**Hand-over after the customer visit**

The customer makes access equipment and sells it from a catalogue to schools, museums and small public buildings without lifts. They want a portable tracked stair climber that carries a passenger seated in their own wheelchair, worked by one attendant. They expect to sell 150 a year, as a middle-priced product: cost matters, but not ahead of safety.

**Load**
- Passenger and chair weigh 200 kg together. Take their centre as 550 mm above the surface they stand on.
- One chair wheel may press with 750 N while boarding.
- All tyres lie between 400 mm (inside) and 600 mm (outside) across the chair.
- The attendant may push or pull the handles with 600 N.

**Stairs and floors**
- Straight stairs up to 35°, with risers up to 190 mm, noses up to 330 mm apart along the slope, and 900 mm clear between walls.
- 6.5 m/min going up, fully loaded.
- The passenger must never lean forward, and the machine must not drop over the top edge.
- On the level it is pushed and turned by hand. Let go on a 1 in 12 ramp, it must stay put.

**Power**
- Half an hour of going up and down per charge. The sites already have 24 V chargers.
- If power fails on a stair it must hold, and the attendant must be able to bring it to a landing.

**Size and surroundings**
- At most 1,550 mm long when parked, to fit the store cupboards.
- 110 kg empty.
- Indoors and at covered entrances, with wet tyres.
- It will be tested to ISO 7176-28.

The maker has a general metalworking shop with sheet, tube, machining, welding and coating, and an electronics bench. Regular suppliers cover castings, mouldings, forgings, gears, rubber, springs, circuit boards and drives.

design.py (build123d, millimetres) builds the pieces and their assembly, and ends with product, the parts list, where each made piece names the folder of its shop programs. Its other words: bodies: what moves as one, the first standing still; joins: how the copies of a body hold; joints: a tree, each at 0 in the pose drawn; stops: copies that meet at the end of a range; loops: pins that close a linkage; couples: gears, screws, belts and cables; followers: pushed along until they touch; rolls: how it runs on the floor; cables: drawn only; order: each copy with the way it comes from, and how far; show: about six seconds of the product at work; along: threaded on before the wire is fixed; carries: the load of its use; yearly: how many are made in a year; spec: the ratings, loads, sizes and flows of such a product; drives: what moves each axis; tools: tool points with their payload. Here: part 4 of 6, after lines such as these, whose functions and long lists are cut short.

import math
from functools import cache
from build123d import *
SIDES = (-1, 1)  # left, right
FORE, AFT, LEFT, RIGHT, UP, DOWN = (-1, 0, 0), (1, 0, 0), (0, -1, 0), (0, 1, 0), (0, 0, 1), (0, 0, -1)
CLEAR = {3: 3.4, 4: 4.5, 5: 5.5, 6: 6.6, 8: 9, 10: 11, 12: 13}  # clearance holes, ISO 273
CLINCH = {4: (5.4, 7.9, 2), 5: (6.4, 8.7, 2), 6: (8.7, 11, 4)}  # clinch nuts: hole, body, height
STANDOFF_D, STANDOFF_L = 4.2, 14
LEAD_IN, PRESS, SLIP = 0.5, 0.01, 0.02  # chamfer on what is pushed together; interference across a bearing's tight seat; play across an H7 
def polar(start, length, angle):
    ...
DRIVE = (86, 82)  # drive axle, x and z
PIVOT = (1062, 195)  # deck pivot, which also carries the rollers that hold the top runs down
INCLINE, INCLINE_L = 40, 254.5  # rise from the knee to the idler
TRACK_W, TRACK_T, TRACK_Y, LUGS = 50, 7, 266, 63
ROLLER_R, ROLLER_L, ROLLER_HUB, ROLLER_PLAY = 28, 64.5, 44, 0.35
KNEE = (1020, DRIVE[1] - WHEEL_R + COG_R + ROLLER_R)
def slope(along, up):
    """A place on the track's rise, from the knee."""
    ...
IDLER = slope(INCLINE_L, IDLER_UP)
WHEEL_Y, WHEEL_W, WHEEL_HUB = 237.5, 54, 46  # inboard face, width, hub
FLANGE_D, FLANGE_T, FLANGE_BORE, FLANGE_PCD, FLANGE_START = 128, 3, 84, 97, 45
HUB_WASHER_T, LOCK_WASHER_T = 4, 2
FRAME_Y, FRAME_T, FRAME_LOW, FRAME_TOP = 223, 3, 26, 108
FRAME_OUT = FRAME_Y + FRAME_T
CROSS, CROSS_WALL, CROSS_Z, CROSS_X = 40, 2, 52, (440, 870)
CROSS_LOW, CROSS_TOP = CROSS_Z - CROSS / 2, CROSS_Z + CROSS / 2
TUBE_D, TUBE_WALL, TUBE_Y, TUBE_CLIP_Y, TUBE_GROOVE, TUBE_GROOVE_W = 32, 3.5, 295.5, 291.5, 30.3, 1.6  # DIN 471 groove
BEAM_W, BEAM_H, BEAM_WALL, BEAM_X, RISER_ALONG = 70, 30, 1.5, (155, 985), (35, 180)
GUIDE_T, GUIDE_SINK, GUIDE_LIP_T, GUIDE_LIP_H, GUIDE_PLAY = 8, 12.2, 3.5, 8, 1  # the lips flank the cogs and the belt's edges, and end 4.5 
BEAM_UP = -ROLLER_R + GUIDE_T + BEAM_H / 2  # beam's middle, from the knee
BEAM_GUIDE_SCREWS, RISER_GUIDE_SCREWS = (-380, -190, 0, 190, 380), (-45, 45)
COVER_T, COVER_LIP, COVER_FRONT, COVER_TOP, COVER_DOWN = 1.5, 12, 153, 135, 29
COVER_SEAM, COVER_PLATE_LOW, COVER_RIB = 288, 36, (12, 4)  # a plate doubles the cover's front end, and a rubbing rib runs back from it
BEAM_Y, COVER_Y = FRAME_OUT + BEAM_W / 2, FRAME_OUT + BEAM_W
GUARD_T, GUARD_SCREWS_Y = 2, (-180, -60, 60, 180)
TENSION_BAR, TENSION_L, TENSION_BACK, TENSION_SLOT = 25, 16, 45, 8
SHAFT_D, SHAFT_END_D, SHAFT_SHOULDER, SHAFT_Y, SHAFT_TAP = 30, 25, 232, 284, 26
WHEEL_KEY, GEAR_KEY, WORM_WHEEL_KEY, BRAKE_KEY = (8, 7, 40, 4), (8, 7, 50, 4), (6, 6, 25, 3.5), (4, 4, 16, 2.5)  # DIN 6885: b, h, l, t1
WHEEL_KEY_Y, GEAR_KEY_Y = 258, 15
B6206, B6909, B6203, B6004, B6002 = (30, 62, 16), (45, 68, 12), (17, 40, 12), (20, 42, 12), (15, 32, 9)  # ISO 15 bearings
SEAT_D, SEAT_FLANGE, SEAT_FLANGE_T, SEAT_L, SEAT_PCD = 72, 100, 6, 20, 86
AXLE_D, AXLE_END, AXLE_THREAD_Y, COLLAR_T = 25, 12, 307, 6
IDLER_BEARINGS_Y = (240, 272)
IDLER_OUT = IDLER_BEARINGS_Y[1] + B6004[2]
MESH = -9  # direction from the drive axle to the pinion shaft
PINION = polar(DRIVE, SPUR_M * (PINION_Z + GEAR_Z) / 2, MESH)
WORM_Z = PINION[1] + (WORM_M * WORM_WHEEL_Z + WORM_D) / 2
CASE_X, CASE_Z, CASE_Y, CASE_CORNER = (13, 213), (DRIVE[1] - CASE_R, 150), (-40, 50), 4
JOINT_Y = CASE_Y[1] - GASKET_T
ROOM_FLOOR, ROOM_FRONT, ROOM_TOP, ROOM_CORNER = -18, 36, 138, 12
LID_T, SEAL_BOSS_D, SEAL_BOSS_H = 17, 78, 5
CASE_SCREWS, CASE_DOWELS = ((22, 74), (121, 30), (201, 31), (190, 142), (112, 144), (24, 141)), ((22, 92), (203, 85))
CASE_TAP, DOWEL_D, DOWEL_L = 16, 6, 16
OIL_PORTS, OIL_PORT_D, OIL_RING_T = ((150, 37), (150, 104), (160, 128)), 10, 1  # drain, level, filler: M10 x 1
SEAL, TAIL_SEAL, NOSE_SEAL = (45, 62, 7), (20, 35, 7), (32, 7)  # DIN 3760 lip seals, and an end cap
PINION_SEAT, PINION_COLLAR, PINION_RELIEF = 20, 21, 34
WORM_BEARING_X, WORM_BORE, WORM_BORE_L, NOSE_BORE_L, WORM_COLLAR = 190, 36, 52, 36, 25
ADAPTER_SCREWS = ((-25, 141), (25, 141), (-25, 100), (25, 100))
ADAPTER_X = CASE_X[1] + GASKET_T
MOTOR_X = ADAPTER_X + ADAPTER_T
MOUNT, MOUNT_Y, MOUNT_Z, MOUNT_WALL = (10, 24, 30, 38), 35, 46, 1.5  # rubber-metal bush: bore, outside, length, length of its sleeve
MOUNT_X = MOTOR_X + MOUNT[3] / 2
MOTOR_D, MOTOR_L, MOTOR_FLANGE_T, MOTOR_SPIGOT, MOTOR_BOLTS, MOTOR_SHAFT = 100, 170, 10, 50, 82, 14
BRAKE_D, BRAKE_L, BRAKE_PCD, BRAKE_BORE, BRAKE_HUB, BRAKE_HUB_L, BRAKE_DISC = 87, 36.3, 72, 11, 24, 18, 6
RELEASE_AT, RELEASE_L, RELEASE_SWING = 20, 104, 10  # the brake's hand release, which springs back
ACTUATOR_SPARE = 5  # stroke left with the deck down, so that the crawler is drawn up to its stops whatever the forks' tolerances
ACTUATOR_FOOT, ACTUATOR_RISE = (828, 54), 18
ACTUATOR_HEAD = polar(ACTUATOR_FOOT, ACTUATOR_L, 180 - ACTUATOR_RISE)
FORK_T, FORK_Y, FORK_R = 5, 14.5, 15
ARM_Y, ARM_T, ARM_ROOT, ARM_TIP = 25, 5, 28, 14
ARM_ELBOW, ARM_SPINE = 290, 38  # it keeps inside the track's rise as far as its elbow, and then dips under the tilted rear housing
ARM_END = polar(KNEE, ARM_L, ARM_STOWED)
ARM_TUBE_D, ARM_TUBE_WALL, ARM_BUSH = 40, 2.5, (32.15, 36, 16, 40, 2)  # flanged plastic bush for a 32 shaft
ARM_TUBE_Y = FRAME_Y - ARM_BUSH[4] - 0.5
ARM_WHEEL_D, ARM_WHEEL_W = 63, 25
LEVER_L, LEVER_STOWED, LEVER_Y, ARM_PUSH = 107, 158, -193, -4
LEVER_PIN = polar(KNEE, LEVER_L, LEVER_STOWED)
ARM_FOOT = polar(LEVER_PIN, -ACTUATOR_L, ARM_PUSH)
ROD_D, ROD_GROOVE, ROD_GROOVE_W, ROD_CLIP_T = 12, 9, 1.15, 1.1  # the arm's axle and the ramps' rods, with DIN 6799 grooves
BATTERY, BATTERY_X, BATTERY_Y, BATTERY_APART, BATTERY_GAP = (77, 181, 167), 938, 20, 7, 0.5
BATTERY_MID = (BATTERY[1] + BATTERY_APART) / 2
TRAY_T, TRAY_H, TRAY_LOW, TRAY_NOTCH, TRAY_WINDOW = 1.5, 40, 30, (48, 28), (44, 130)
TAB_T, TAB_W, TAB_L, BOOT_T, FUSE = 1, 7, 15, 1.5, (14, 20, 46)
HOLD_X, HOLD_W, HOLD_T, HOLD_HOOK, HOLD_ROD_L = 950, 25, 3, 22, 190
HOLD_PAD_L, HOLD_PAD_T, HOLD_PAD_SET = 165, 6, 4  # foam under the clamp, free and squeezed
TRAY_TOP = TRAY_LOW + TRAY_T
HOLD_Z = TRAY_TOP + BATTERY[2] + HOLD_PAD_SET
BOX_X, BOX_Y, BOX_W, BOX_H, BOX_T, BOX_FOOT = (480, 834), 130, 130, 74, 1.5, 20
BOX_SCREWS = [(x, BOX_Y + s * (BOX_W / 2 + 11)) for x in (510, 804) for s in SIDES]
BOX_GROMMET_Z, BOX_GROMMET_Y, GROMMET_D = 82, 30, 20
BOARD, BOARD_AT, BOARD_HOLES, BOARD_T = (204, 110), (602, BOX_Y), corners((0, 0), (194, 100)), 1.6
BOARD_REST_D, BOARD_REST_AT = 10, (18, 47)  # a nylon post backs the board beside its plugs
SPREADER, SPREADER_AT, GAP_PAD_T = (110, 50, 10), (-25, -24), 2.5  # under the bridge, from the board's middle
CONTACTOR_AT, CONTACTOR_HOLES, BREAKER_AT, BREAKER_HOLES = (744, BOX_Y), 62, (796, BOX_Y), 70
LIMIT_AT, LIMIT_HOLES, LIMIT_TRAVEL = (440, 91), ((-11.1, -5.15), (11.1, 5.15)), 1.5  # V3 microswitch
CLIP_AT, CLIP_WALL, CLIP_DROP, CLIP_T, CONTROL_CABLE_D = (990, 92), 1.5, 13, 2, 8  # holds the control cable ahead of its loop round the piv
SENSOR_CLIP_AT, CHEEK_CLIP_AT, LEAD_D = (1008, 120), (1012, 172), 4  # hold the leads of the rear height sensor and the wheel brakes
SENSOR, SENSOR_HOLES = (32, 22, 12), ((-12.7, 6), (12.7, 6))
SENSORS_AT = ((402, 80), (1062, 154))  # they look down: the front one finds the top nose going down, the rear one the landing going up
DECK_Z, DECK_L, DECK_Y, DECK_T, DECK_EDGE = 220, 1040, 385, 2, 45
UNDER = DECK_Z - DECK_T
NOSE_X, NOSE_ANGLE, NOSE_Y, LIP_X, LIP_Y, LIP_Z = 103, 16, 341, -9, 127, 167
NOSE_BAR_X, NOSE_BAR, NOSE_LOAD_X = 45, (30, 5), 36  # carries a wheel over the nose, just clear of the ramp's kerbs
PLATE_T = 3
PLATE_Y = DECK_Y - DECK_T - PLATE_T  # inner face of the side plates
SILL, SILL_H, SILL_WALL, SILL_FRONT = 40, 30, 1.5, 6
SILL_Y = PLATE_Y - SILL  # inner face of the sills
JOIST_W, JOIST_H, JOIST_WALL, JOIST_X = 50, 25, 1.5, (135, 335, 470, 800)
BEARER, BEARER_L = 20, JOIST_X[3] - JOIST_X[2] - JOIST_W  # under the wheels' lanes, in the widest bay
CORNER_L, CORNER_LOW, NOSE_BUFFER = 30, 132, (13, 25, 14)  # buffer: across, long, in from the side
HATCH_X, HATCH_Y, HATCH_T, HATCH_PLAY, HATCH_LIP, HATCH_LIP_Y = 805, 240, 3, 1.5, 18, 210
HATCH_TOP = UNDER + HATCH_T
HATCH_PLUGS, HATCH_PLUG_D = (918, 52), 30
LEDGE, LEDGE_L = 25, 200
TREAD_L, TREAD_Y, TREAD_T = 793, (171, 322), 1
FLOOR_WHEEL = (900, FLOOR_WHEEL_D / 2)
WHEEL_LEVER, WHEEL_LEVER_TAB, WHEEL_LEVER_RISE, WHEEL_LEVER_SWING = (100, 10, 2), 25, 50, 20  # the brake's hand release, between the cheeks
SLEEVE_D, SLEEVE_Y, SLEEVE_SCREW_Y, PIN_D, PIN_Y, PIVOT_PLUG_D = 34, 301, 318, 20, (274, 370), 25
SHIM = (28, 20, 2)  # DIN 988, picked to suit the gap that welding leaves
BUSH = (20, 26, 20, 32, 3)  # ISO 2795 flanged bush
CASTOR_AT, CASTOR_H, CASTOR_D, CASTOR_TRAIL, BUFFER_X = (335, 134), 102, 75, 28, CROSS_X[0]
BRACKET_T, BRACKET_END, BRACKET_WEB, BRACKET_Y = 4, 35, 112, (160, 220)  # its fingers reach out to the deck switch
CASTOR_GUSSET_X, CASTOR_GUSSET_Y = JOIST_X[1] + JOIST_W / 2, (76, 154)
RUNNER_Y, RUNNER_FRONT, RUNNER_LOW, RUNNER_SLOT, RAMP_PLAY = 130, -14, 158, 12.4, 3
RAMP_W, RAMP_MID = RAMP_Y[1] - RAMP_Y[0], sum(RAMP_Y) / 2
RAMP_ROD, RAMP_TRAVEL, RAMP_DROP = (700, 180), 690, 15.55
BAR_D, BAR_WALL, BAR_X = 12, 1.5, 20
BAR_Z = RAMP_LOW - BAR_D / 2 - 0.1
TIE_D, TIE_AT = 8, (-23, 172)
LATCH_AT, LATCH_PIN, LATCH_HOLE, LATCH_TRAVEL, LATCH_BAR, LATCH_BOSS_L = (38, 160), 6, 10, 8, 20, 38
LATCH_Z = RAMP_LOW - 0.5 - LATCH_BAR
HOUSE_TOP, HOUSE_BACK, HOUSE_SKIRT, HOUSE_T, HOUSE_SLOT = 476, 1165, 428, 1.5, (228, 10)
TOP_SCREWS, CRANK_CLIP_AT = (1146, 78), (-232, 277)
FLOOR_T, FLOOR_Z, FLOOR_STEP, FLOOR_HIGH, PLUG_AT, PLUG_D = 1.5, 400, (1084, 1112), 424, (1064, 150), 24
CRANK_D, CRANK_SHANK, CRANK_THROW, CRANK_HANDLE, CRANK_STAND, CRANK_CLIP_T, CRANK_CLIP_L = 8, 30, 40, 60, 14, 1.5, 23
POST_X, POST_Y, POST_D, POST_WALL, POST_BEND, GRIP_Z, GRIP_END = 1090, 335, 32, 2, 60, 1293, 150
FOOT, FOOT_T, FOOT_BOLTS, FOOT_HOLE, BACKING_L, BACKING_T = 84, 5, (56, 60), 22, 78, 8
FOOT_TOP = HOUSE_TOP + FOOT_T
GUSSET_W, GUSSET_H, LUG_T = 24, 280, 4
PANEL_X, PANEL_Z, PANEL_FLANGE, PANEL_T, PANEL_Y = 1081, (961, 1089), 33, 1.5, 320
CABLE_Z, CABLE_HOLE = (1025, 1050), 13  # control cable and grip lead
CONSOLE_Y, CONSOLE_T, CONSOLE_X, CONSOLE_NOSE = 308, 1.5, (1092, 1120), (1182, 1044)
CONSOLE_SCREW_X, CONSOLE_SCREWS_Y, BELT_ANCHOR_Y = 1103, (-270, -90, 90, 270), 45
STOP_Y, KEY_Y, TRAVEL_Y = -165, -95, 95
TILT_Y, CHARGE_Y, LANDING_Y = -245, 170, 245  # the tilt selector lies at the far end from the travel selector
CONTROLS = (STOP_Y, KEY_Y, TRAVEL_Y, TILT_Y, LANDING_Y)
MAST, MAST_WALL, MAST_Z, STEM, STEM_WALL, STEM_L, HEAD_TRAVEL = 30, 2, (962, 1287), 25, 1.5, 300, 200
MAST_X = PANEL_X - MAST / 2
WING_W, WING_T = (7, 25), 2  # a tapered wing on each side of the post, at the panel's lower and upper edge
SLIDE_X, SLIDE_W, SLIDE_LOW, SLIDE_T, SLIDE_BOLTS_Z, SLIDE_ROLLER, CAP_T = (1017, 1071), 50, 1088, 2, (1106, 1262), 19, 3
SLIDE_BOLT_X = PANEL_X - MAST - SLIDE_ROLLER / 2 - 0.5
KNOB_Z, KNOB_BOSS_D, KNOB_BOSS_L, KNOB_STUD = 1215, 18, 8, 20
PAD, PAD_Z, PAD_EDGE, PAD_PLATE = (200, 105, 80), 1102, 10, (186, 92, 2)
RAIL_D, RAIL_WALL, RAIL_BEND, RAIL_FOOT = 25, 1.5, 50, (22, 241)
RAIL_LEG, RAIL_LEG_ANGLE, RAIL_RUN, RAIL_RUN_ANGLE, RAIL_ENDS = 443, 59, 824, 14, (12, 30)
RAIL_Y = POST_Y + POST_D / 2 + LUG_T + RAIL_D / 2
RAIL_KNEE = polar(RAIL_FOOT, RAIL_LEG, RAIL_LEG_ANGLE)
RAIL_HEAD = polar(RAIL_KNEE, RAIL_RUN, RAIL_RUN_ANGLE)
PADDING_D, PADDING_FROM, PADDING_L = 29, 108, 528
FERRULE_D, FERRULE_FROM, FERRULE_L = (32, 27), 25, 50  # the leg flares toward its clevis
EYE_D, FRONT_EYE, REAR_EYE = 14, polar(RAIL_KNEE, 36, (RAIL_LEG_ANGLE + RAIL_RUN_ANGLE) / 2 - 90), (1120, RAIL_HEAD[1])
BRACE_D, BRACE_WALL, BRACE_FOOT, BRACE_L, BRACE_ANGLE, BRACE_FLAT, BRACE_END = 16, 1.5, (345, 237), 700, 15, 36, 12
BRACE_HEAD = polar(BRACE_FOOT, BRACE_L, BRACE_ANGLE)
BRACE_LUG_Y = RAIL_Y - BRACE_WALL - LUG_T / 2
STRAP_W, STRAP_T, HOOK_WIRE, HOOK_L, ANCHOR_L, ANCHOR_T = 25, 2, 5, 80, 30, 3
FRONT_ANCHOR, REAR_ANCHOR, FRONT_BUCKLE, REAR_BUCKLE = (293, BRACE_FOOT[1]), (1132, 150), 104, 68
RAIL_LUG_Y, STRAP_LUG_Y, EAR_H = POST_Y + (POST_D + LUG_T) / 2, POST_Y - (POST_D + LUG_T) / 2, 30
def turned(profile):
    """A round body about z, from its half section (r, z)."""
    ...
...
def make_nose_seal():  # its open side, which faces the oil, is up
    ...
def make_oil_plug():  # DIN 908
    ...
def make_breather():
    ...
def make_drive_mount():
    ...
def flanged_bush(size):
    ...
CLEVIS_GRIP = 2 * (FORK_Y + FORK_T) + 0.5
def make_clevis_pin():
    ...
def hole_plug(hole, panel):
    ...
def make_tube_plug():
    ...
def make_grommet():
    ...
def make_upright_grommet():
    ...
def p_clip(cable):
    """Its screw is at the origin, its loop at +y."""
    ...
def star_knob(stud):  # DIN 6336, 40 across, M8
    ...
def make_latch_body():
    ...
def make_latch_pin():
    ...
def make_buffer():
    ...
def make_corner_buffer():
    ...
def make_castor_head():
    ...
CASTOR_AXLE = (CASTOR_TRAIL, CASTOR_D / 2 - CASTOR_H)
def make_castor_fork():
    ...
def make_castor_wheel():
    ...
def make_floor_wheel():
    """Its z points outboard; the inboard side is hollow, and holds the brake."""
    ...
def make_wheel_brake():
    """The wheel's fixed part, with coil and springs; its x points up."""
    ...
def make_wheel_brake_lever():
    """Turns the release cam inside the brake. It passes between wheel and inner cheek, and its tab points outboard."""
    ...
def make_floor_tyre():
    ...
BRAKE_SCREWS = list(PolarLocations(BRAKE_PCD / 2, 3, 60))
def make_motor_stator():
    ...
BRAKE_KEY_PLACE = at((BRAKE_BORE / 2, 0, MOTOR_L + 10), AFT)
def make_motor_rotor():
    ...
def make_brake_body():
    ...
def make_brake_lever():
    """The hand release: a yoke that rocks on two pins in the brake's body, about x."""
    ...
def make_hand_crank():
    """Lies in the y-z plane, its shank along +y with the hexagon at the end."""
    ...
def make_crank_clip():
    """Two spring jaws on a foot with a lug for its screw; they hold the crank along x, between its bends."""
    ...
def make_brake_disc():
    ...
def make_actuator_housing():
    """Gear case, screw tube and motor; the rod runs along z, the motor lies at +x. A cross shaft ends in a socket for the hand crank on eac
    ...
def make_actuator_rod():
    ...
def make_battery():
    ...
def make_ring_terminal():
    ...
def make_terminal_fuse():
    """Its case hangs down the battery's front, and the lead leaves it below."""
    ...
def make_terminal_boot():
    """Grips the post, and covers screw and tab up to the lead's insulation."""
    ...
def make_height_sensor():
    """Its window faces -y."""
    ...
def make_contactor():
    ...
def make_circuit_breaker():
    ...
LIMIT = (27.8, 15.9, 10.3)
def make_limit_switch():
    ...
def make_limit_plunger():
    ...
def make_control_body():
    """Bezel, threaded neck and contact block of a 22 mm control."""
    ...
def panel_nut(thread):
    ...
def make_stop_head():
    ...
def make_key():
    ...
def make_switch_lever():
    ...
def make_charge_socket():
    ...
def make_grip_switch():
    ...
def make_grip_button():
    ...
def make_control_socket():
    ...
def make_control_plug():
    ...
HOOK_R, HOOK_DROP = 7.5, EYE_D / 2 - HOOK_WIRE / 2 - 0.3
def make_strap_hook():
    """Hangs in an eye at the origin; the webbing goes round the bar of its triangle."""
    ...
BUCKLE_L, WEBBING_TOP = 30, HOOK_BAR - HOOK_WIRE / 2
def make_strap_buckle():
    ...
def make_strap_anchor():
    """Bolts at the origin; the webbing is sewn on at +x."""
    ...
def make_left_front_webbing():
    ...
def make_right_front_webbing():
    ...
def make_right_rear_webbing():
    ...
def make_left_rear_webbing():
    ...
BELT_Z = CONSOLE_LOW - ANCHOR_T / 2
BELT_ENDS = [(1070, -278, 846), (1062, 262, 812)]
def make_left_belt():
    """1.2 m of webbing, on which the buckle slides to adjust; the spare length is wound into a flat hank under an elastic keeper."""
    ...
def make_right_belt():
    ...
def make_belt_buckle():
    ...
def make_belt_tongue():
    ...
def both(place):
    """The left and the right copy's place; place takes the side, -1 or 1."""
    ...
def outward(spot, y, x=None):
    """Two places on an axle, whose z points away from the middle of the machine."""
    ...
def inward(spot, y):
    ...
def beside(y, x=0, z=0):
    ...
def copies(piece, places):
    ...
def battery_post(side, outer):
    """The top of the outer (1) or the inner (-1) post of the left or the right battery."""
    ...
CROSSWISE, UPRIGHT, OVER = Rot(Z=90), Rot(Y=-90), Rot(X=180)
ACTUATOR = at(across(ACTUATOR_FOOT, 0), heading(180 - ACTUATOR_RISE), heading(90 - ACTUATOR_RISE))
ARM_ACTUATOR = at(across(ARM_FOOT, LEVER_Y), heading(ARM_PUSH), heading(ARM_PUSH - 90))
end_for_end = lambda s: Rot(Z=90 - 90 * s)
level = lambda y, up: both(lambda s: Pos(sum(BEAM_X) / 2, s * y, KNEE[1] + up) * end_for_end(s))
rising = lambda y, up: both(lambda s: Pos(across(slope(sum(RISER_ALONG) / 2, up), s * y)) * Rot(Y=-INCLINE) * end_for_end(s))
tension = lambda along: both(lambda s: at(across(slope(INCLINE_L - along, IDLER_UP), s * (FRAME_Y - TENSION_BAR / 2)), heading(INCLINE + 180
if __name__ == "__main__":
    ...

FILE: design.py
    track_guides, riser_guides = level(TRACK_Y, GUIDE_T / 2 - ROLLER_R), rising(TRACK_Y, GUIDE_T / 2 - ROLLER_R)
    guide_screws = [p * at((x, 0, 0.5 - GUIDE_T / 2), DOWN) for strips, xs in ((track_guides, BEAM_GUIDE_SCREWS), (riser_guides, RISER_GUIDE_SCREWS)) for p in strips for x in xs]
    drive_wheels, idler_wheels = outward(DRIVE, WHEEL_Y, heading(MESH)), outward(IDLER, WHEEL_Y, heading(idler_turn()))
    flanges = [p * Pos(Z=WHEEL_W) for p in drive_wheels + idler_wheels]
    seats = outward(DRIVE, FRAME_OUT + SEAT_FLANGE_T - SEAT_L)
    seat_screws = [p * Pos(Z=SEAT_L) * q for p in seats for q in PolarLocations(SEAT_PCD / 2, 4, 45)]
    shaft, pinion, worm = (at(across(DRIVE, 0), RIGHT, heading(MESH)), at(across(PINION, 0), RIGHT, heading(MESH)), worm_place())
    in_walls = lambda spot, depth=0: [at(across(spot, ROOM_FLOOR - depth), LEFT), at(across(spot, CASE_Y[1] + depth), RIGHT)]
    on_worm = lambda x: at((x, 0, WORM_Z), AFT)
    rotor, brake = worm * Pos(Z=MOTOR_X - PINION[0]), on_worm(MOTOR_X + MOTOR_L)
    idler_bearings = [p for y in IDLER_BEARINGS_Y for p in outward(IDLER, y)]
    rollers = outward(KNEE, TUBE_CLIP_Y - ROLLER_L - 0.4) + outward(PIVOT, TUBE_CLIP_Y - ROLLER_L - 0.4)
    clevis_pins = [at(across(spot, -FORK_Y - FORK_T), LEFT) for spot in (ACTUATOR_FOOT, ACTUATOR_HEAD)] + [at(across(spot, LEVER_Y + FORK_Y + FORK_T), RIGHT, FORE) for spot in (ARM_FOOT, LEVER_PIN)]

    cover_screws = [at(across(spot, s * (COVER_Y + COVER_T + over)), (0, s, 0)) for s in SIDES for spot, over in zip(cover_holes(), (COVER_T, *[COVER_RIB[1]] * 3, 0))]
    oil_ports = [at(across(spot, CASE_Y[1] + LID_T), RIGHT) for spot in OIL_PORTS]
    on_knee = lambda y, angle: Pos(across(KNEE, y)) * Rot(Y=-angle)
    rod_clips = lambda middle, y: both(lambda s: middle * at((0, s * y, 0), (0, s, 0), (s, 0, 0)))
    crank_clip = at((DECK_L + HOUSE_T, *CRANK_CLIP_AT), AFT, RIGHT)
    terminals = [at(battery_post(side, outer), UP, way) for side, outer, way in ((-1, 1, FORE), (-1, -1, RIGHT), (1, -1, LEFT), (1, 1, FORE))]
    spreader = Pos(*BOARD_AT, CROSS_LOW) * Pos(*SPREADER_AT)
    limit, *sensors = (at(across(spot, FRAME_Y), LEFT) for spot in (LIMIT_AT, *SENSORS_AT))
    clips = [at(across(spot, FRAME_Y), LEFT) for spot in (CLIP_AT, SENSOR_CLIP_AT)] + both(lambda s: at(across(CHEEK_CLIP_AT, s * (SILL_Y - PLATE_T)), (0, -s, 0), (s, 0, 0)))
    standoffs = [Pos(x, y, CROSS_LOW - GUARD_T) for x, y in BOARD_POSTS]
    floor_wheels, castors = outward(FLOOR_WHEEL, SILL_Y + SILL / 2), beside(CASTOR_AT[1], CASTOR_AT[0], CASTOR_H)
    ramp_rods, latches = outward(RAMP_ROD, RAMP_MID), both(lambda s: at((LATCH_AT[0], s * LATCH_AT[1], LATCH_Z), DOWN))
    grip_ends, control_socket = inward((POST_X, GRIP_Z), GRIP_END), at((*PLUG_AT, FLOOR_Z), DOWN)
    hooks = beside(RAIL_Y, *FRONT_EYE) + both(lambda s: Pos(across(REAR_EYE, s * STRAP_LUG_Y)) * end_for_end(-s))
    rear_anchors = both(lambda s: at((REAR_ANCHOR[0], s * REAR_ANCHOR[1], HOUSE_TOP + ANCHOR_T / 2), UP, (0, s, 0)))
    belt_anchors = both(lambda s: at((CONSOLE_SCREW_X, s * BELT_ANCHOR_Y, BELT_Z), DOWN, (0, s, 0)))
    lug_spots = (BRACE_FOOT, BRACE_HEAD, FRONT_ANCHOR)
    assembly = Compound(children=[
        *copies(make_side_frame(), beside(FRAME_Y + FRAME_T / 2)),  # Side frame
        Pos(MOUNT_X, 0, MOUNT_Z) * CROSSWISE * make_drive_cross_member(),  # Drive cross member-1
        *copies(make_drive_mount(), both(lambda s: at((MOUNT_X, s * MOUNT_Y, MOUNT_Z), AFT))),  # Drive mount
        *copies(make_cross_member(), [Pos(x, 0, CROSS_Z) * CROSSWISE for x in CROSS_X]),  # Cross member
        at(across(PIVOT, 0), RIGHT) * make_cross_tube(),  # Cross tube-1
        at(across(KNEE, 0), RIGHT) * make_knee_axle(),  # Knee axle-1
        *copies(make_track_beam(), level(BEAM_Y, BEAM_UP)),  # Track beam
        *copies(make_riser_beam(), rising(BEAM_Y, BEAM_UP)),  # Riser beam
        *copies(make_tension_block(), tension(TENSION_BACK - TENSION_L)),  # Tension block
        *copies(make_frame_fork(), beside(FORK_Y + FORK_T / 2)),  # Frame fork
        *copies(make_arm_fork(), [Pos(Y=LEVER_Y) * p for p in beside(FORK_Y + FORK_T / 2)]),  # Arm fork
        Pos(BATTERY_X, 0, TRAY_LOW) * make_battery_tray(),  # Battery tray-1
        *copies(make_track_guide(), track_guides),  # Track guide
        *copies(make_riser_guide(), riser_guides),  # Riser guide
        *copies(make_rivet_nut(), [p * Pos(Z=0.5 - GUIDE_T) for p in guide_screws]),  # Guide nut
        *copies(countersunk_screw(5, 16), guide_screws),  # Guide screw
        *copies(make_rivet_nut(), [at(across(spot, s * COVER_Y), (0, s, 0)) for s in SIDES for spot in cover_holes()]),  # Cover nut
        *copies(make_rivet_nut(), [at((x, y, CROSS_LOW), DOWN) for x, y in GUARD_SCREWS]),  # Guard nut
        *copies(make_beam_plug(), [p * end_for_end(-1) for p in beside(BEAM_Y, BEAM_X[0], KNEE[1] + BEAM_UP)] + [p * Rot(Y=-INCLINE) for p in beside(BEAM_Y, *slope(RISER_ALONG[1], BEAM_UP))]),  # Beam plug
        Pos(Y=-COVER_Y) * make_left_track_cover(),  # Left track cover-1
        Pos(Y=COVER_Y) * make_right_track_cover(),  # Right track cover-1
        *copies(make_cover_plate(), beside(COVER_Y + 1.5 * COVER_T)),  # Cover plate
        *copies(make_cover_rib(), beside(COVER_Y + COVER_T + COVER_RIB[1] / 2, 0, KNEE[1] + BEAM_UP)),  # Cover rib
        *copies(button_screw(5, 16), cover_screws),  # Cover screw
        *copies(make_track(), both(lambda s: at((0, s * TRACK_Y, 0), LEFT))),  # Track
        *copies(make_roller(), rollers),  # Roller
        *copies(circlip(TUBE_GROOVE, 1.5, 5.2, 3.6), outward(KNEE, TUBE_CLIP_Y + 0.05) + outward(PIVOT, TUBE_CLIP_Y + 0.05)),  # Roller circlip
        shaft * make_drive_shaft(),  # Drive shaft-1
        *copies(parallel_key(WHEEL_KEY), [shaft * at((r, 0, z), AFT) for _, r, z in SHAFT_KEYS[::2]]),  # Wheel key
        shaft * at((SHAFT_D / 2, 0, GEAR_KEY_Y), AFT) * parallel_key(GEAR_KEY),  # Gear key-1
        *copies(make_bearing_seat(), seats),  # Bearing seat
        *copies(outer_race(B6206), outward(DRIVE, SHAFT_SHOULDER - B6206[2])),  # Shaft bearing outer
        *copies(inner_race(B6206), outward(DRIVE, SHAFT_SHOULDER - B6206[2])),  # Shaft bearing inner
        *copies(button_screw(5, 16), seat_screws),  # Seat screw
        *copies(nut(5), [p * Pos(Z=-SEAT_FLANGE_T - FRAME_T) * OVER for p in seat_screws]),  # Seat nut
        *copies(make_drive_wheel(), drive_wheels),  # Drive wheel
        *copies(make_hub_washer(), outward(DRIVE, SHAFT_Y + 1)),  # Hub washer
        *copies(tube(19.5, CLEAR[12], LOCK_WASHER_T), outward(DRIVE, SHAFT_Y + 1 + HUB_WASHER_T)),  # Hub lock washer
        *copies(hex_bolt(12, 25), outward(DRIVE, SHAFT_Y + 1 + HUB_WASHER_T + LOCK_WASHER_T)),  # Hub bolt
        *copies(make_idler_wheel(), idler_wheels),  # Idler wheel
        *copies(make_wheel_flange(), flanges),  # Wheel flange
        *copies(button_screw(5, 12), [p * Pos(Z=FLANGE_T) * q for p in flanges for q in PolarLocations(FLANGE_PCD / 2, 4, FLANGE_START)]),  # Flange screw
        at(across(IDLER, 0), RIGHT) * make_idler_axle(),  # Idler axle-1
        *copies(make_axle_spacer(), outward(IDLER, FRAME_OUT)),  # Axle spacer
        *copies(make_bearing_spacer(), outward(IDLER, IDLER_BEARINGS_Y[0] + B6004[2])),  # Bearing spacer
        *copies(outer_ring(B6004), idler_bearings),  # Idler bearing outer
        *copies(inner_ring(B6004), idler_bearings),  # Idler bearing inner
        *copies(make_axle_collar(), outward(IDLER, IDLER_OUT)),  # Axle collar
        *copies(nut(12), outward(IDLER, IDLER_OUT + COLLAR_T)),  # Axle nut
        *copies(hex_bolt(10, 60), tension(60 + AXLE_D / 2)),  # Tension screw
        *copies(nut(10, False), tension(TENSION_BACK)),  # Tension nut
        Pos() * make_reducer_case(),  # Reducer case-1
        Pos(Y=CASE_Y[1]) * make_reducer_lid(),  # Reducer lid-1
        Pos(Y=CASE_Y[1]) * make_lid_gasket(),  # Lid gasket-1
        *copies(tube(14, OIL_PORT_D + 0.2, OIL_RING_T), oil_ports),  # Oil plug ring
        *copies(make_oil_plug(), [p * Pos(Z=OIL_RING_T) for p in oil_ports[:2]]),  # Oil plug
        oil_ports[2] * Pos(Z=OIL_RING_T) * make_breather(),  # Breather-1
        *copies(turned(ring(0, DOWEL_D, 0, DOWEL_L, 0.6)), [at(across(spot, JOINT_Y - DOWEL_L / 2), RIGHT) for spot in CASE_DOWELS]),  # Dowel
        *copies(cap_screw(6, 30), [at(across(spot, CASE_Y[1] + LID_T), RIGHT) for spot in CASE_SCREWS]),  # Reducer screw
        *copies(shaft_seal(SEAL), [p * OVER for p in in_walls(DRIVE, B6909[2] + SEAL[2])]),  # Shaft seal
        *copies(outer_race(B6909), in_walls(DRIVE)),  # Hub bearing outer
        *copies(inner_race(B6909), in_walls(DRIVE)),  # Hub bearing inner
        *copies(outer_ring(B6203), in_walls(PINION)),  # Pinion bearing outer
        *copies(inner_ring(B6203), in_walls(PINION)),  # Pinion bearing inner
        shaft * make_output_gear(),  # Output gear-1
        pinion * make_pinion_shaft(),  # Pinion shaft-1
        pinion * make_worm_wheel(),  # Worm wheel-1
        pinion * at((PINION_SEAT / 2, 0, 0), AFT) * parallel_key(WORM_WHEEL_KEY),  # Worm wheel key-1
        worm * make_worm(),  # Worm-1
        on_worm(WORM_BEARING_X) * outer_ring(B6004),  # Thrust bearing outer-1
        on_worm(WORM_BEARING_X) * inner_ring(B6004),  # Thrust bearing inner-1
        on_worm(PINION[0] + WORM_JOURNAL) * outer_ring(B6002),  # Nose bearing outer-1
        on_worm(PINION[0] + WORM_JOURNAL) * inner_ring(B6002),  # Nose bearing inner-1
        worm * Pos(Z=WORM_CLIP) * circlip(19, 1.2, 4, 2.6),  # Worm circlip-1
        on_worm(CASE_X[0]) * make_nose_seal(),  # Nose seal-1
        on_worm(ADAPTER_X - SPIGOT_L + TAIL_SEAL_DEEP) * OVER * shaft_seal(TAIL_SEAL),  # Tail seal-1
        on_worm(CASE_X[1]) * make_adapter_gasket(),  # Adapter gasket-1
        on_worm(ADAPTER_X) * make_motor_adapter(),  # Motor adapter-1
        *copies(cap_screw(6, 16), [at((MOTOR_X - 6.5, y, z), AFT) for y, z in ADAPTER_SCREWS]),  # Adapter screw
        *copies(hex_bolt(10, 50), both(lambda s: at((MOTOR_X + MOUNT[3], s * MOUNT_Y, MOUNT_Z), AFT))),  # Drive mount screw
        on_worm(MOTOR_X) * make_motor_stator(),  # Motor stator-1
        rotor * make_motor_rotor(),  # Motor rotor-1
        *copies(cap_screw(6, 20), [on_worm(MOTOR_X + MOTOR_FLANGE_T) * p for p in GridLocations(MOTOR_BOLTS, MOTOR_BOLTS, 2, 2)]),  # Motor screw
        brake * make_brake_body(),  # Brake body-1
        brake * Pos(Z=RELEASE_AT) * make_brake_lever(),  # Brake lever-1
        rotor * Pos(Z=MOTOR_L) * make_brake_disc(),  # Brake disc-1
        rotor * BRAKE_KEY_PLACE * parallel_key(BRAKE_KEY),  # Brake key-1
        *copies(cap_screw(4, 45), [brake * Pos(Z=BRAKE_L) * p for p in BRAKE_SCREWS]),  # Brake screw
        *copies(make_actuator_housing(), (ACTUATOR, ARM_ACTUATOR)),  # Actuator housing
        *copies(make_actuator_rod(), [p * Pos(Z=ACTUATOR_SPARE) for p in (ACTUATOR, ARM_ACTUATOR)]),  # Actuator rod
        *copies(make_clevis_pin(), clevis_pins),  # Clevis pin
        *copies(rod_clip(), [p * Pos(Z=-CLEVIS_GRIP - ROD_CLIP_T) for p in clevis_pins]),  # Clevis clip
        at(across(KNEE, 0), RIGHT) * make_arm_tube(),  # Arm tube-1
        *copies(flanged_bush(ARM_BUSH), outward(KNEE, ARM_TUBE_Y)),  # Arm bush
        *copies(make_arm_plate(), both(lambda s: on_knee(s * (ARM_Y + ARM_T / 2), ARM_SPINE))),  # Arm plate
        *copies(make_arm_lever(), both(lambda s: on_knee(LEVER_Y + s * (FORK_Y + ARM_T / 2), LEVER_STOWED))),  # Arm lever
        at(across(ARM_END, 0), RIGHT) * make_arm_axle(),  # Arm axle-1
        *copies(make_arm_wheel(), outward(ARM_END, ARM_CLIP_Y - ARM_WHEEL_W - 0.3)),  # Arm wheel
        *copies(rod_clip(), rod_clips(Pos(across(ARM_END, 0)), ARM_CLIP_Y)),  # Arm clip
        *copies(make_battery(), [Pos(Y=BATTERY_Y) * p for p in beside(BATTERY_MID, BATTERY_X, TRAY_TOP)]),  # Battery
        *copies(make_ring_terminal(), terminals[:3]),  # Ring terminal
        terminals[3] * make_terminal_fuse(),  # Terminal fuse-1
        *copies(button_screw(5, 8), [p * Pos(Z=TAB_T) for p in terminals]),  # Terminal screw
        *copies(make_terminal_boot(), terminals),  # Terminal boot
        Pos(HOLD_X, BATTERY_Y, HOLD_Z) * make_battery_clamp(),  # Battery clamp-1
        *copies(make_battery_pad(), [Pos(Y=BATTERY_Y) * p * CROSSWISE for p in beside(BATTERY_MID, HOLD_X, HOLD_Z - HOLD_PAD_T / 2)]),  # Battery pad
        at((HOLD_X, BATTERY_Y, TRAY_LOW), DOWN) * clinch_nut(6),  # Tray nut-1
        Pos(HOLD_X, BATTERY_Y, TRAY_LOW - CLINCH[6][2] + HOLD_ROD_L) * turned([*shank(6, HOLD_ROD_L), (3, 0), (0, 0)]),  # Clamp rod-1
        Pos(HOLD_X, BATTERY_Y, HOLD_Z + HOLD_T) * nut(6),  # Clamp nut-1
        Pos(Z=CROSS_LOW - GUARD_T) * make_belly_guard(),  # Belly guard-1
        *copies(button_screw(5, 12), [at((x, y, CROSS_LOW - GUARD_T), DOWN) for x, y in GUARD_SCREWS]),  # Guard screw
        *copies(tube(STANDOFF_D, 3, STANDOFF_L), standoffs + [p * OVER for p in GAUGE_POSTS]),  # Standoff
        spreader * Pos(Z=SPREADER[2] / 2) * make_heat_spreader(),  # Heat spreader-1
        spreader * Pos(Z=SPREADER[2] + GAP_PAD_T / 2) * flat_bar(*SPREADER[:2], GAP_PAD_T),  # Gap pad-1
        Pos(*BOARD_AT, CROSS_LOW) * Pos(*BOARD_REST_AT) * turned(ring(0, BOARD_REST_D, 0, STANDOFF_L - GUARD_T, LEAD_IN)),  # Board rest-1
        Pos(*BOARD_AT, CROSS_LOW - GUARD_T + STANDOFF_L) * make_controller_board(),  # Controller board-1
        *copies(button_screw(3, 6), [p * Pos(Z=STANDOFF_L + BOARD_T) for p in standoffs + [p * OVER for p in GAUGE_POSTS]]),  # Board screw
        Pos(*CONTACTOR_AT, CROSS_LOW) * make_contactor(),  # Contactor-1
        Pos(*BREAKER_AT, CROSS_LOW) * make_circuit_breaker(),  # Circuit breaker-1
        *copies(clinch_nut(4), [at((x, y, CROSS_LOW - GUARD_T), DOWN) for x, y in BOX_SCREWS + SWITCHGEAR_SCREWS]),  # Controller nut
        *copies(button_screw(4, 8), [Pos(x, y, CROSS_LOW + 2) for x, y in SWITCHGEAR_SCREWS]),  # Switchgear screw
        Pos(0, BOX_Y, CROSS_LOW) * make_controller_lid(),  # Controller lid-1
        *copies(button_screw(4, 8), [Pos(x, y, CROSS_LOW + BOX_T) for x, y in BOX_SCREWS]),  # Lid screw
        *copies(make_grommet(), [at((x, BOX_Y + s * BOX_GROMMET_Y, BOX_GROMMET_Z), way) for x, way in zip(BOX_X, (FORE, AFT)) for s in SIDES] + [at(across(SIDE_GROMMET, BOX_Y - BOX_W / 2), LEFT), *FLOOR_GROMMETS]),  # Grommet
        limit * make_limit_switch(),  # Deck switch-1
        limit * make_limit_plunger(),  # Deck switch plunger-1
        *copies(cap_screw(3, 20), [limit * Pos(x, y, LIMIT[2]) for x, y in LIMIT_HOLES]),  # Switch screw
        *copies(nut(3), [limit * Pos(x, y, -FRAME_T) * OVER for x, y in LIMIT_HOLES]),  # Switch nut
        *copies(make_height_sensor(), sensors),  # Height sensor
        *copies(cap_screw(3, 20), [p * Pos(x, y, SENSOR[2]) for p in sensors for x, y in SENSOR_HOLES]),  # Sensor screw
        *copies(nut(3), [p * Pos(x, y, -FRAME_T) * OVER for p in sensors for x, y in SENSOR_HOLES]),  # Sensor nut
        clips[0] * p_clip(CONTROL_CABLE_D),  # Cable clip-1
        *copies(p_clip(LEAD_D), clips[1:]),  # Lead clip
        *copies(button_screw(5, 12), [p * Pos(Z=CLIP_T) for p in clips]),  # Clip screw
        *copies(nut(5), [p * Pos(Z=-FRAME_T) * OVER for p in clips]),  # Clip nut
        *copies(flanged_bush(BUSH), outward(PIVOT, TUBE_Y)),  # Pivot bush
        *copies(tube(*SHIM), outward(PIVOT, SLEEVE_Y - SHIM[2] - 0.2)),  # Pivot shim
        Pos() * make_deck_plate(),  # Deck plate-1
        *copies(make_sill(), beside(SILL_Y + SILL / 2, (SILL_FRONT + DECK_L) / 2, UNDER - SILL_H / 2)),  # Sill
        *copies(make_joist(), [Pos(x, 0, UNDER - JOIST_H / 2) * CROSSWISE for x in JOIST_X]),  # Joist
        *copies(make_wheel_bearer(), beside(sum(TREAD_Y) / 2, sum(JOIST_X[2:]) / 2, UNDER - BEARER / 2)),  # Wheel bearer
        *copies(make_nose_bar(), [p * Rot(Y=-NOSE_ANGLE) * Pos(Z=-NOSE_BAR[1] / 2) * CROSSWISE for p in beside(RAMP_MID, *under_nose(NOSE_BAR_X))]),  # Nose bar
        *copies(make_hatch_ledge(), beside(HATCH_Y, JOIST_X[3] + (JOIST_W + LEDGE_L) / 2, UNDER - LEDGE / 2)),  # Hatch ledge
        *copies(make_side_plate(), beside(PLATE_Y + PLATE_T / 2)),  # Side plate
        *copies(make_inner_runner(), beside(RUNNER_Y + PLATE_T / 2)),  # Inner runner
        *copies(make_outer_runner(), beside(SILL_Y - PLATE_T / 2)),  # Outer runner
        *copies(make_corner_fitting(), both(lambda s: Pos(0, s * (PLATE_Y + PLATE_T), CORNER_LOW + CORNER_H / 2) * Rot(X=90 - 90 * s))),  # Corner fitting
        *copies(make_corner_buffer(), both(lambda s: at((0, s * (PLATE_Y + PLATE_T - NOSE_BUFFER[2]), CORNER_LOW + CORNER_H / 2), FORE))),  # Corner buffer
        at((BAR_X, 0, BAR_Z), RIGHT) * make_front_bar(),  # Front bar-1
        at(across(TIE_AT, 0), RIGHT) * make_tie_bar(),  # Tie bar-1
        *copies(make_deck_fork(), beside(FORK_Y + FORK_T / 2)),  # Deck fork
        *copies(make_castor_bracket(), both(lambda s: Pos(X=(CASTOR_AT[0] + BUFFER_X) / 2) * end_for_end(s))),  # Castor bracket
        *copies(make_castor_gusset(), both(lambda s: Pos(X=CASTOR_GUSSET_X + PLATE_T / 2) * Rot(Z=90 * s))),  # Castor gusset
        *copies(make_pivot_sleeve(), outward(PIVOT, SLEEVE_Y)),  # Pivot sleeve
        *copies(make_latch_boss(), both(lambda s: Pos(LATCH_AT[0], s * TIE_Y, LATCH_Z + LATCH_BAR / 2) * Rot(Z=90 * s))),  # Latch boss
        Pos() * make_rear_housing(),  # Rear housing-1
        *copies(make_backing_plate(), beside(POST_Y, POST_X, HOUSE_TOP - HOUSE_T - BACKING_T)),  # Backing plate
        *copies(make_cable_bush(), both(lambda s: at((POST_X, s * POST_Y, HOUSE_TOP - HOUSE_T - BACKING_T), DOWN))),  # Cable bush
        *copies(make_anchor_plate(), beside(REAR_ANCHOR[1], REAR_ANCHOR[0], HOUSE_TOP - HOUSE_T - BACKING_T)),  # Anchor plate
        *copies(make_rail_clevis(), beside(RAIL_Y, RAIL_FOOT[0], DECK_Z)),  # Rail clevis
        *copies(make_deck_lug(), beside(BRACE_LUG_Y)),  # Deck lug
        *copies(make_housing_lug(), beside(BRACE_LUG_Y)),  # Housing lug
        *copies(make_grip_strip(), beside(sum(TREAD_Y) / 2)),  # Grip strip

        Pos() * make_hatch(),  # Hatch-1
        *copies(hole_plug(HATCH_PLUG_D, HATCH_T), beside(HATCH_PLUGS[1], HATCH_PLUGS[0], HATCH_TOP)),  # Hatch plug
        *copies(make_pivot_pin(), outward(PIVOT, PIN_Y[0])),  # Pivot pin
        *copies(set_screw(6, 10), both(lambda s: at((PIVOT[0] + PIN_NECK / 2 + 10, s * SLEEVE_SCREW_Y, PIVOT[1]), AFT))),  # Pivot set screw
        *copies(hole_plug(PIVOT_PLUG_D, PLATE_T), outward(PIVOT, PLATE_Y + PLATE_T)),  # Pivot plug
        *copies(make_floor_wheel(), floor_wheels),  # Floor wheel
        *copies(make_floor_tyre(), floor_wheels),  # Floor tyre
        *copies(make_wheel_brake(), outward(FLOOR_WHEEL, SILL_Y + SILL / 2, UP)),  # Wheel brake
        *copies(make_wheel_brake_lever(), outward(FLOOR_WHEEL, SILL_Y + SILL / 2, heading(WHEEL_LEVER_RISE))),  # Wheel brake lever
        *copies(button_screw(5, 12), [p for spot in CHEEK_SCREWS for p in inward(spot, SILL_Y - PLATE_T)]),  # Wheel brake screw
        *copies(make_wheel_sleeve(), outward(FLOOR_WHEEL, SILL_Y)),  # Wheel sleeve
        *copies(button_screw(8, 60), outward(FLOOR_WHEEL, PLATE_Y + PLATE_T)),  # Wheel bolt
        *copies(nut(8), inward(FLOOR_WHEEL, SILL_Y - PLATE_T)),  # Wheel nut
        *copies(make_castor_head(), castors),  # Castor head
        *copies(make_castor_fork(), castors),  # Castor fork
        *copies(make_castor_wheel(), [p * at(across(CASTOR_AXLE, 0), RIGHT) for p in castors]),  # Castor wheel
        *copies(make_buffer(), beside(CASTOR_AT[1], BUFFER_X, CASTOR_H)),  # Down stop
        *copies(nut(10), [p for x in (CASTOR_AT[0], BUFFER_X) for p in beside(CASTOR_AT[1], x, CASTOR_H + BRACKET_T)]),  # Bracket nut
        *copies(make_ramp(), beside(RAMP_MID)),  # Ramp
        *copies(make_ramp_rod(), ramp_rods),  # Ramp rod
        *copies(rod_clip(), [p for middle in beside(RAMP_MID, *RAMP_ROD) for p in rod_clips(middle, RAMP_CLIP_Y)]),  # Ramp clip
        *copies(make_latch_body(), latches),  # Latch body
        *copies(make_latch_pin(), latches),  # Latch pin
        Pos() * make_housing_floor(),  # Housing floor-1
        *copies(clinch_nut(5), FLOOR_NUTS),  # Housing nut
        *copies(button_screw(5, 8), [p * Pos(Z=-FLOOR_T - HOUSE_T) * OVER for p in FLOOR_NUTS]),  # Housing screw
        crank_clip * make_crank_clip(),  # Crank clip-1
        crank_clip * Pos(Z=-HOUSE_T) * OVER * button_screw(5, 8),  # Crank clip screw-1
        crank_clip * Pos(Z=CRANK_CLIP_T) * nut(5, False),  # Crank clip nut-1
        Pos(DECK_L + HOUSE_T + CRANK_STAND, *CRANK_CLIP_AT) * Pos(Y=CRANK_CLIP_L + CRANK_THROW / 2) * Rot(X=-90) * make_hand_crank(),  # Hand crank-1
        control_socket * make_control_socket(),  # Control socket-1
        control_socket * Pos(Z=-FLOOR_T) * OVER * panel_nut(PLUG_D),  # Control socket nut-1
        control_socket * make_control_plug(),  # Control plug-1
        *copies(make_foot_plate(), beside(POST_Y, POST_X, HOUSE_TOP)),  # Foot plate
        *copies(make_upright(), both(lambda s: Pos(POST_X, s * POST_Y, FOOT_TOP) * Rot(Z=-90 * s))),  # Upright
        *copies(make_upright_grommet(), [p for z in CABLE_Z for p in inward((POST_X, z), POST_Y - POST_D / 2)]),  # Upright grommet
        *copies(make_gusset(), beside(POST_Y, POST_X + POST_D / 2, FOOT_TOP)),  # Gusset
        *copies(make_rail_lug(), beside(RAIL_LUG_Y)),  # Rail lug
        *copies(make_strap_lug(), beside(STRAP_LUG_Y)),  # Strap lug
        Pos() * make_cross_panel(),  # Cross panel-1
        *copies(button_screw(8, 16), [Pos(x, y, FOOT_TOP) for x, y in FOOT_SCREWS]),  # Foot screw
        *copies(make_handgrip(), outward((POST_X, GRIP_Z), GRIP_END)),  # Handgrip
        *copies(make_grip_switch(), grip_ends),  # Grip switch
        *copies(make_grip_button(), grip_ends),  # Grip button
        Pos() * make_console(),  # Console-1
        *copies(make_console_end(), beside(CONSOLE_Y + CONSOLE_T / 2)),  # Console end
        *copies(clinch_nut(4), [place for place, _ in PANEL_NUTS]),  # Panel nut
        *copies(button_screw(4, 8), CONSOLE_SCREWS),  # Console screw
        on_console(0) * Pos(Z=-STANDOFF_L - BOARD_T) * make_handle_board(),  # Handle board-1
        on_console(STOP_Y) * make_control_body(),  # Stop button-1
        on_console(STOP_Y) * make_stop_head(),  # Stop button head-1
        on_console(KEY_Y) * make_control_body(),  # Key switch-1
        on_console(KEY_Y) * make_key(),  # Key-1
        *copies(make_control_body(), [on_console(y) for y in CONTROLS[2:]]),  # Selector switch
        *copies(make_switch_lever(), [on_console(y) for y in CONTROLS[2:]]),  # Selector lever
        *copies(panel_nut(22), [on_console(y) * Pos(Z=-CONSOLE_T) * OVER for y in CONTROLS]),  # Control nut
        on_console(CHARGE_Y) * make_charge_socket(),  # Charge socket-1
        on_console(CHARGE_Y) * Pos(Z=-CONSOLE_T) * OVER * panel_nut(16),  # Charge socket nut-1
        Pos(MAST_X, 0, sum(MAST_Z) / 2) * UPRIGHT * make_headrest_post(),  # Headrest post-1
        *copies(make_post_wing(), both(lambda s: Pos(X=PANEL_X - WING_T / 2) * Rot(Z=90 * s))),  # Post wing
        at((MAST_X, MAST / 2, KNOB_Z), RIGHT) * make_knob_boss(),  # Knob boss-1
        at((MAST_X, STEM / 2 + KNOB_STUD, KNOB_Z), RIGHT) * star_knob(KNOB_STUD),  # Headrest knob-1
        Pos(MAST_X, 0, MAST_Z[1] - STEM_L / 2) * UPRIGHT * make_headrest_stem(),  # Headrest stem-1
        Pos(Z=MAST_Z[1]) * make_headrest_cap(),  # Headrest cap-1
        Pos() * make_headrest_slide(),  # Headrest slide-1
        *copies(make_slide_spacer(), [at((SLIDE_BOLT_X, SLIDE_T - SLIDE_W / 2, z), RIGHT) for z in SLIDE_BOLTS_Z]),  # Slide spacer
        *copies(cap_screw(6, 60), [at((SLIDE_BOLT_X, -SLIDE_W / 2, z), LEFT) for z in SLIDE_BOLTS_Z]),  # Slide bolt
        *copies(nut(6), [at((SLIDE_BOLT_X, SLIDE_W / 2, z), RIGHT) for z in SLIDE_BOLTS_Z]),  # Slide nut
        at((SLIDE_X[0], 0, PAD_Z), FORE, RIGHT) * make_pad_plate(),  # Pad plate-1
        at((SLIDE_X[0] - PAD_PLATE[2], 0, PAD_Z), FORE, RIGHT) * make_headrest_pad(),  # Headrest pad-1
        *copies(make_side_rail(), beside(RAIL_Y)),  # Side rail
        *copies(make_rail_bush(), [p for spot in (RAIL_FOOT, RAIL_HEAD) for p in outward(spot, RAIL_Y - RAIL_D / 2)]),  # Rail bush
        *copies(make_rail_eye(), beside(RAIL_Y)),  # Rail eye
        *copies(make_rail_ferrule(), both(lambda s: at(across(polar(RAIL_FOOT, FERRULE_FROM, RAIL_LEG_ANGLE), s * RAIL_Y), heading(RAIL_LEG_ANGLE), RIGHT))),  # Rail ferrule
        *copies(make_rail_sleeve(), both(lambda s: at(across(polar(RAIL_KNEE, PADDING_FROM, RAIL_RUN_ANGLE), s * RAIL_Y), heading(RAIL_RUN_ANGLE), RIGHT))),  # Rail sleeve
        *copies(make_tube_plug(), both(lambda s: at(across(RAIL_LINE[2], s * RAIL_Y), heading(RAIL_RUN_ANGLE), RIGHT))),  # Rail plug
        *copies(button_screw(8, 45), outward(RAIL_FOOT, RAIL_Y + CLEVIS_Y)),  # Rail foot bolt
        *copies(nut(8), inward(RAIL_FOOT, RAIL_Y - CLEVIS_Y)),  # Rail foot nut
        *copies(button_screw(8, 40), outward(RAIL_HEAD, RAIL_Y + RAIL_D / 2)),  # Rail head bolt
        *copies(star_knob(0), inward(RAIL_HEAD, RAIL_LUG_Y - LUG_T / 2)),  # Rail knob
        *copies(make_brace(), both(lambda s: Pos(across(polar(BRACE_FOOT, BRACE_L / 2, BRACE_ANGLE), s * RAIL_Y)) * Rot(Y=-BRACE_ANGLE))),  # Brace
        *copies(button_screw(8, 20), [p for spot in lug_spots for p in outward(spot, RAIL_Y + BRACE_WALL)]),  # Lug bolt
        *copies(nut(8), [p for spot in lug_spots for p in inward(spot, BRACE_LUG_Y - LUG_T / 2)]),  # Lug nut
        *copies(make_strap_hook(), hooks),  # Strap hook
        *copies(make_strap_buckle(), [p * Pos(Z=WEBBING_TOP - drop) for p, drop in zip(hooks, (FRONT_BUCKLE, FRONT_BUCKLE, REAR_BUCKLE, REAR_BUCKLE))]),  # Strap buckle
        *copies(make_strap_anchor(), outward(FRONT_ANCHOR, RAIL_Y, UP) + rear_anchors),  # Strap anchor
        hooks[0] * make_left_front_webbing(),  # Left front strap-1
        hooks[1] * make_right_front_webbing(),  # Right front strap-1
        hooks[2] * make_left_rear_webbing(),  # Left rear strap-1
        Pos(hooks[3].position) * make_right_rear_webbing(),  # Right rear strap-1
        *copies(button_screw(8, 16), [p * Pos(Z=ANCHOR_T / 2) for p in rear_anchors]),  # Anchor bolt
        *copies(make_strap_anchor(), belt_anchors),  # Belt anchor
        Pos() * make_left_belt(),  # Left belt-1
        Pos() * make_right_belt(),  # Right belt-1
        Pos(BELT_ENDS[0]) * make_belt_buckle(),  # Belt buckle-1
        Pos(BELT_ENDS[1]) * make_belt_tongue(),  # Belt tongue-1
        *copies(make_weld_nut(), BELT_NUTS),  # Belt nut
        *copies(button_screw(8, 16), [p * Pos(Z=ANCHOR_T / 2) for p in belt_anchors]),  # Belt screw
    ])


# ---------------------------------------------------------------- Product
def names(piece, *numbers):
    """Copies of a piece by their numbers; 1 is on the left and 2 on the right, where there is a pair."""
    return [f"{piece}-{n}" for n in numbers or (1, 2)]


def first(piece, count, skip=0):
    return names(piece, *range(skip + 1, skip + count + 1))


def one(*pieces, number=1):
    return [f"{piece}-{number}" for piece in pieces]


def made(material, finish, *pieces):
    return {name: {"folder": name.lower().replace(" ", "_"), "material": material, "finish": finish} for name in pieces}


def bought(name, *pieces, **more):
    plated = {"finish": "zinc steel"} if name.startswith("ISO7380") else {}
    return {piece: {"bought": name, **plated, **more} for piece in pieces}


def unit(name, *parts):
    """The parts of a bought unit: piece, material, finish, grams, and its threads if it has any."""
    return {piece: {"bought": name, "material": material, "finish": finish, "grams": grams, **({"threads": threads} if threads else {})} for piece, material, finish, grams, *threads in parts}


def thread(male, d, pitch, start, end, spot=(0, 0)):
    return {"male": male, "d": d, "pitch": pitch, "from": [*spot, start], "to": [*spot, end]}


def put(what, way=UP, travel=60, **more):
    return {"put": [what] if isinstance(what, str) else what, "from": list(way), "travel": travel, **more}


def group(name, *steps):
    return {"group": name, "steps": list(steps)}


def hung(strap, eye, way, hand=1):
    """A tie-down goes on: its hook is turned into the eye, and its anchor plate comes from way."""
    webbing, hook, buckle, anchor = strap
    turn = {"at": [eye[0], eye[1], eye[2] - HOOK_DROP - HOOK_R], "axis": list(AFT), "angle": 90 * hand}
    return [{"put": [hook], "turn": turn, "path": [[0, -19 * hand, 0], [0, 0, -40]]}, put(anchor, way, 10), {"put": [webbing], "in_place": "threaded"}, {"put": [buckle], "along": webbing}]


def hinge(name, on, moves, point, axis=RIGHT, **more):
    return {"name": name, "type": "hinge", "on": on, "moves": moves, "at": list(point), "axis": list(axis), **more}


def join(kind, piece, *others):
    return [[piece, other, kind] for other in others]


def sided(items):
    """items(number, side's name, side, way out, way in) for the left, then the right."""
    return [item for n, word, s in ((1, "left", -1), (2, "right", 1)) for item in items(n, word, s, (0, s, 0), (0, -s, 0))]


def paired(joint, value):
    return {f"{word} {joint}": value for word in ("left", "right")}


def route(d, finish, *points):
    """A cable along straight runs between (body, x, y, z) corners, which it rounds at 4 diameters where there is room."""
    spots = [Vector(p[1:]) for p in points]
    runs = [b - a for a, b in zip(spots, spots[1:])]
    wants = [0] + [4 * d * math.tan(math.radians(a.get_angle(b)) / 2) for a, b in zip(runs, runs[1:])] + [0]
    shares = [min(1, 0.95 * run.length / (wants[k] + wants[k + 1] + 1e-9)) for k, run in enumerate(runs)]
    cuts = [want * min(shares[max(k - 1, 0): k + 1]) for k, want in enumerate(wants)]
    marks = [(points[k + end][0], spots[k + end] + run.normalized() * cuts[k + end] * (1 - 2 * end), run.normalized()) for k, run in enumerate(runs) for end in (0, 1)]
    return {"d": d, "finish": finish, "through": [[body, [round(v, 1) for v in spot], [round(v, 3) for v in way]] for body, spot, way in marks]}


def on(body, *points):
    return [(body, *p) for p in points]


S235, S355, SHEET, ALLOY, ALLOY_SHEET = "mild steel S235", "structural steel S355", "steel DC01", "aluminium 6061-T6", "aluminium 5052-H32"
WHITE, GREY, DARK, ZINC, BLACK, RED = "#e9e5d6 paint", "#8d8f98 paint", "#2c2f38 paint", "zinc steel", "black plastic", "#b4182a fabric"
MOTOR = "permanent-magnet DC motor 24 V 550 W, 1.6 N m at 3300 rpm, 28 A, tang drive, rear shaft with 6 mm hexagon socket"
BRAKE = "spring-applied holding brake 4 N m, 24 V 20 W, bore 11, with spring-return hand release"
BRAKED_WHEEL = "wheel 125 x 32, bore 12, roller bearing, polyurethane on aluminium, 150 kg, with built-in spring-applied brake 10 N m, 24 V 15 W, and latching hand release with automatic reset"
ACTUATOR_UNIT = "electric linear actuator 24 V, 8000 N, 3.5 mm/s, 4 A, stroke 210, 12 mm eyes, self-locking, with end switches, potentiometer and hand-wind sockets"
TIE_DOWN, LAP_BELT = "wheelchair tie-down strap 25 mm with hook, cam buckle and anchor plate", "passenger belt 50 mm, adjustable to 1.6 m, with buckle and anchor plates"
CASTOR = "swivel castor 75 x 30 polyurethane, M10 x 22 stem, 120 kg"
NECK = thread(True, 22, 1.5, -1, -16)

pieces = {
    **made(S355, GREY, "Side frame", "Drive cross member", "Cross member", "Cross tube", "Track beam", "Riser beam", "Tension block", "Frame fork", "Arm fork", "Arm tube", "Arm plate", "Arm lever"),
    **made(S355, ZINC, "Knee axle"),
    **made(SHEET, GREY, "Battery tray"),
    **made(ALLOY_SHEET, GREY, "Left track cover", "Right track cover", "Cover plate", "Cover rib"),
    **made(S355, WHITE, "Deck plate", "Sill", "Joist", "Inner runner", "Outer runner", "Side plate", "Nose bar", "Wheel bearer", "Castor bracket",
           "Upright", "Foot plate", "Gusset", "Cross panel", "Rail lug", "Side rail", "Rail clevis"),
    **made(S235, WHITE, "Hatch ledge", "Corner fitting", "Front bar", "Tie bar", "Deck fork", "Pivot sleeve", "Latch boss", "Backing plate", "Deck lug", "Housing lug", "Anchor plate", "Strap lug", "Rail eye", "Rail bush", "Brace"),
    **made(SHEET, WHITE, "Rear housing"),
    **made(ALLOY_SHEET, WHITE, "Hatch", "Housing floor", "Console", "Console end"),
    **made(S235, "black paint", "Headrest post", "Knob boss"),
    **made(S235, DARK, "Headrest stem", "Headrest cap"),
    **made(SHEET, DARK, "Headrest slide", "Pad plate"),
    **made(S235, ZINC, "Battery clamp"),
    **made(S235, "blackened steel", "Hub washer", "Axle collar"),
    **made("steel C45", "steel", "Drive shaft", "Pivot pin"),
    **made("steel C45", ZINC, "Idler axle", "Arm axle", "Ramp rod"),
    **made("free-cutting steel 11SMnPb30", ZINC, "Axle spacer", "Bearing spacer", "Wheel sleeve"),
    **made("case-hardening steel 16MnCr5", "steel", "Output gear", "Pinion shaft"),
    **made(ALLOY, "aluminium", "Drive wheel", "Idler wheel", "Bearing seat", "Reducer case", "Reducer lid", "Motor adapter", "Heat spreader"),
    **made(ALLOY_SHEET, "aluminium", "Belly guard", "Controller lid", "Ramp", "Wheel flange"),
    **made("HDPE", BLACK, "Track guide", "Riser guide"),
    **made("acetal (POM)", BLACK, "Roller", "Slide spacer"),
    **made("card", "#6f7a66 paper", "Lid gasket", "Adapter gasket"),
    **made("rubber EPDM", "black rubber", "Handgrip"),
    **made("rubber", "#55624f rubber", "Grip strip"),
    **made("foam", "#1d1d1d foam", "Rail sleeve", "Headrest pad", "Battery pad"),
    **made("FR4", "green", "Controller board", "Handle board"),
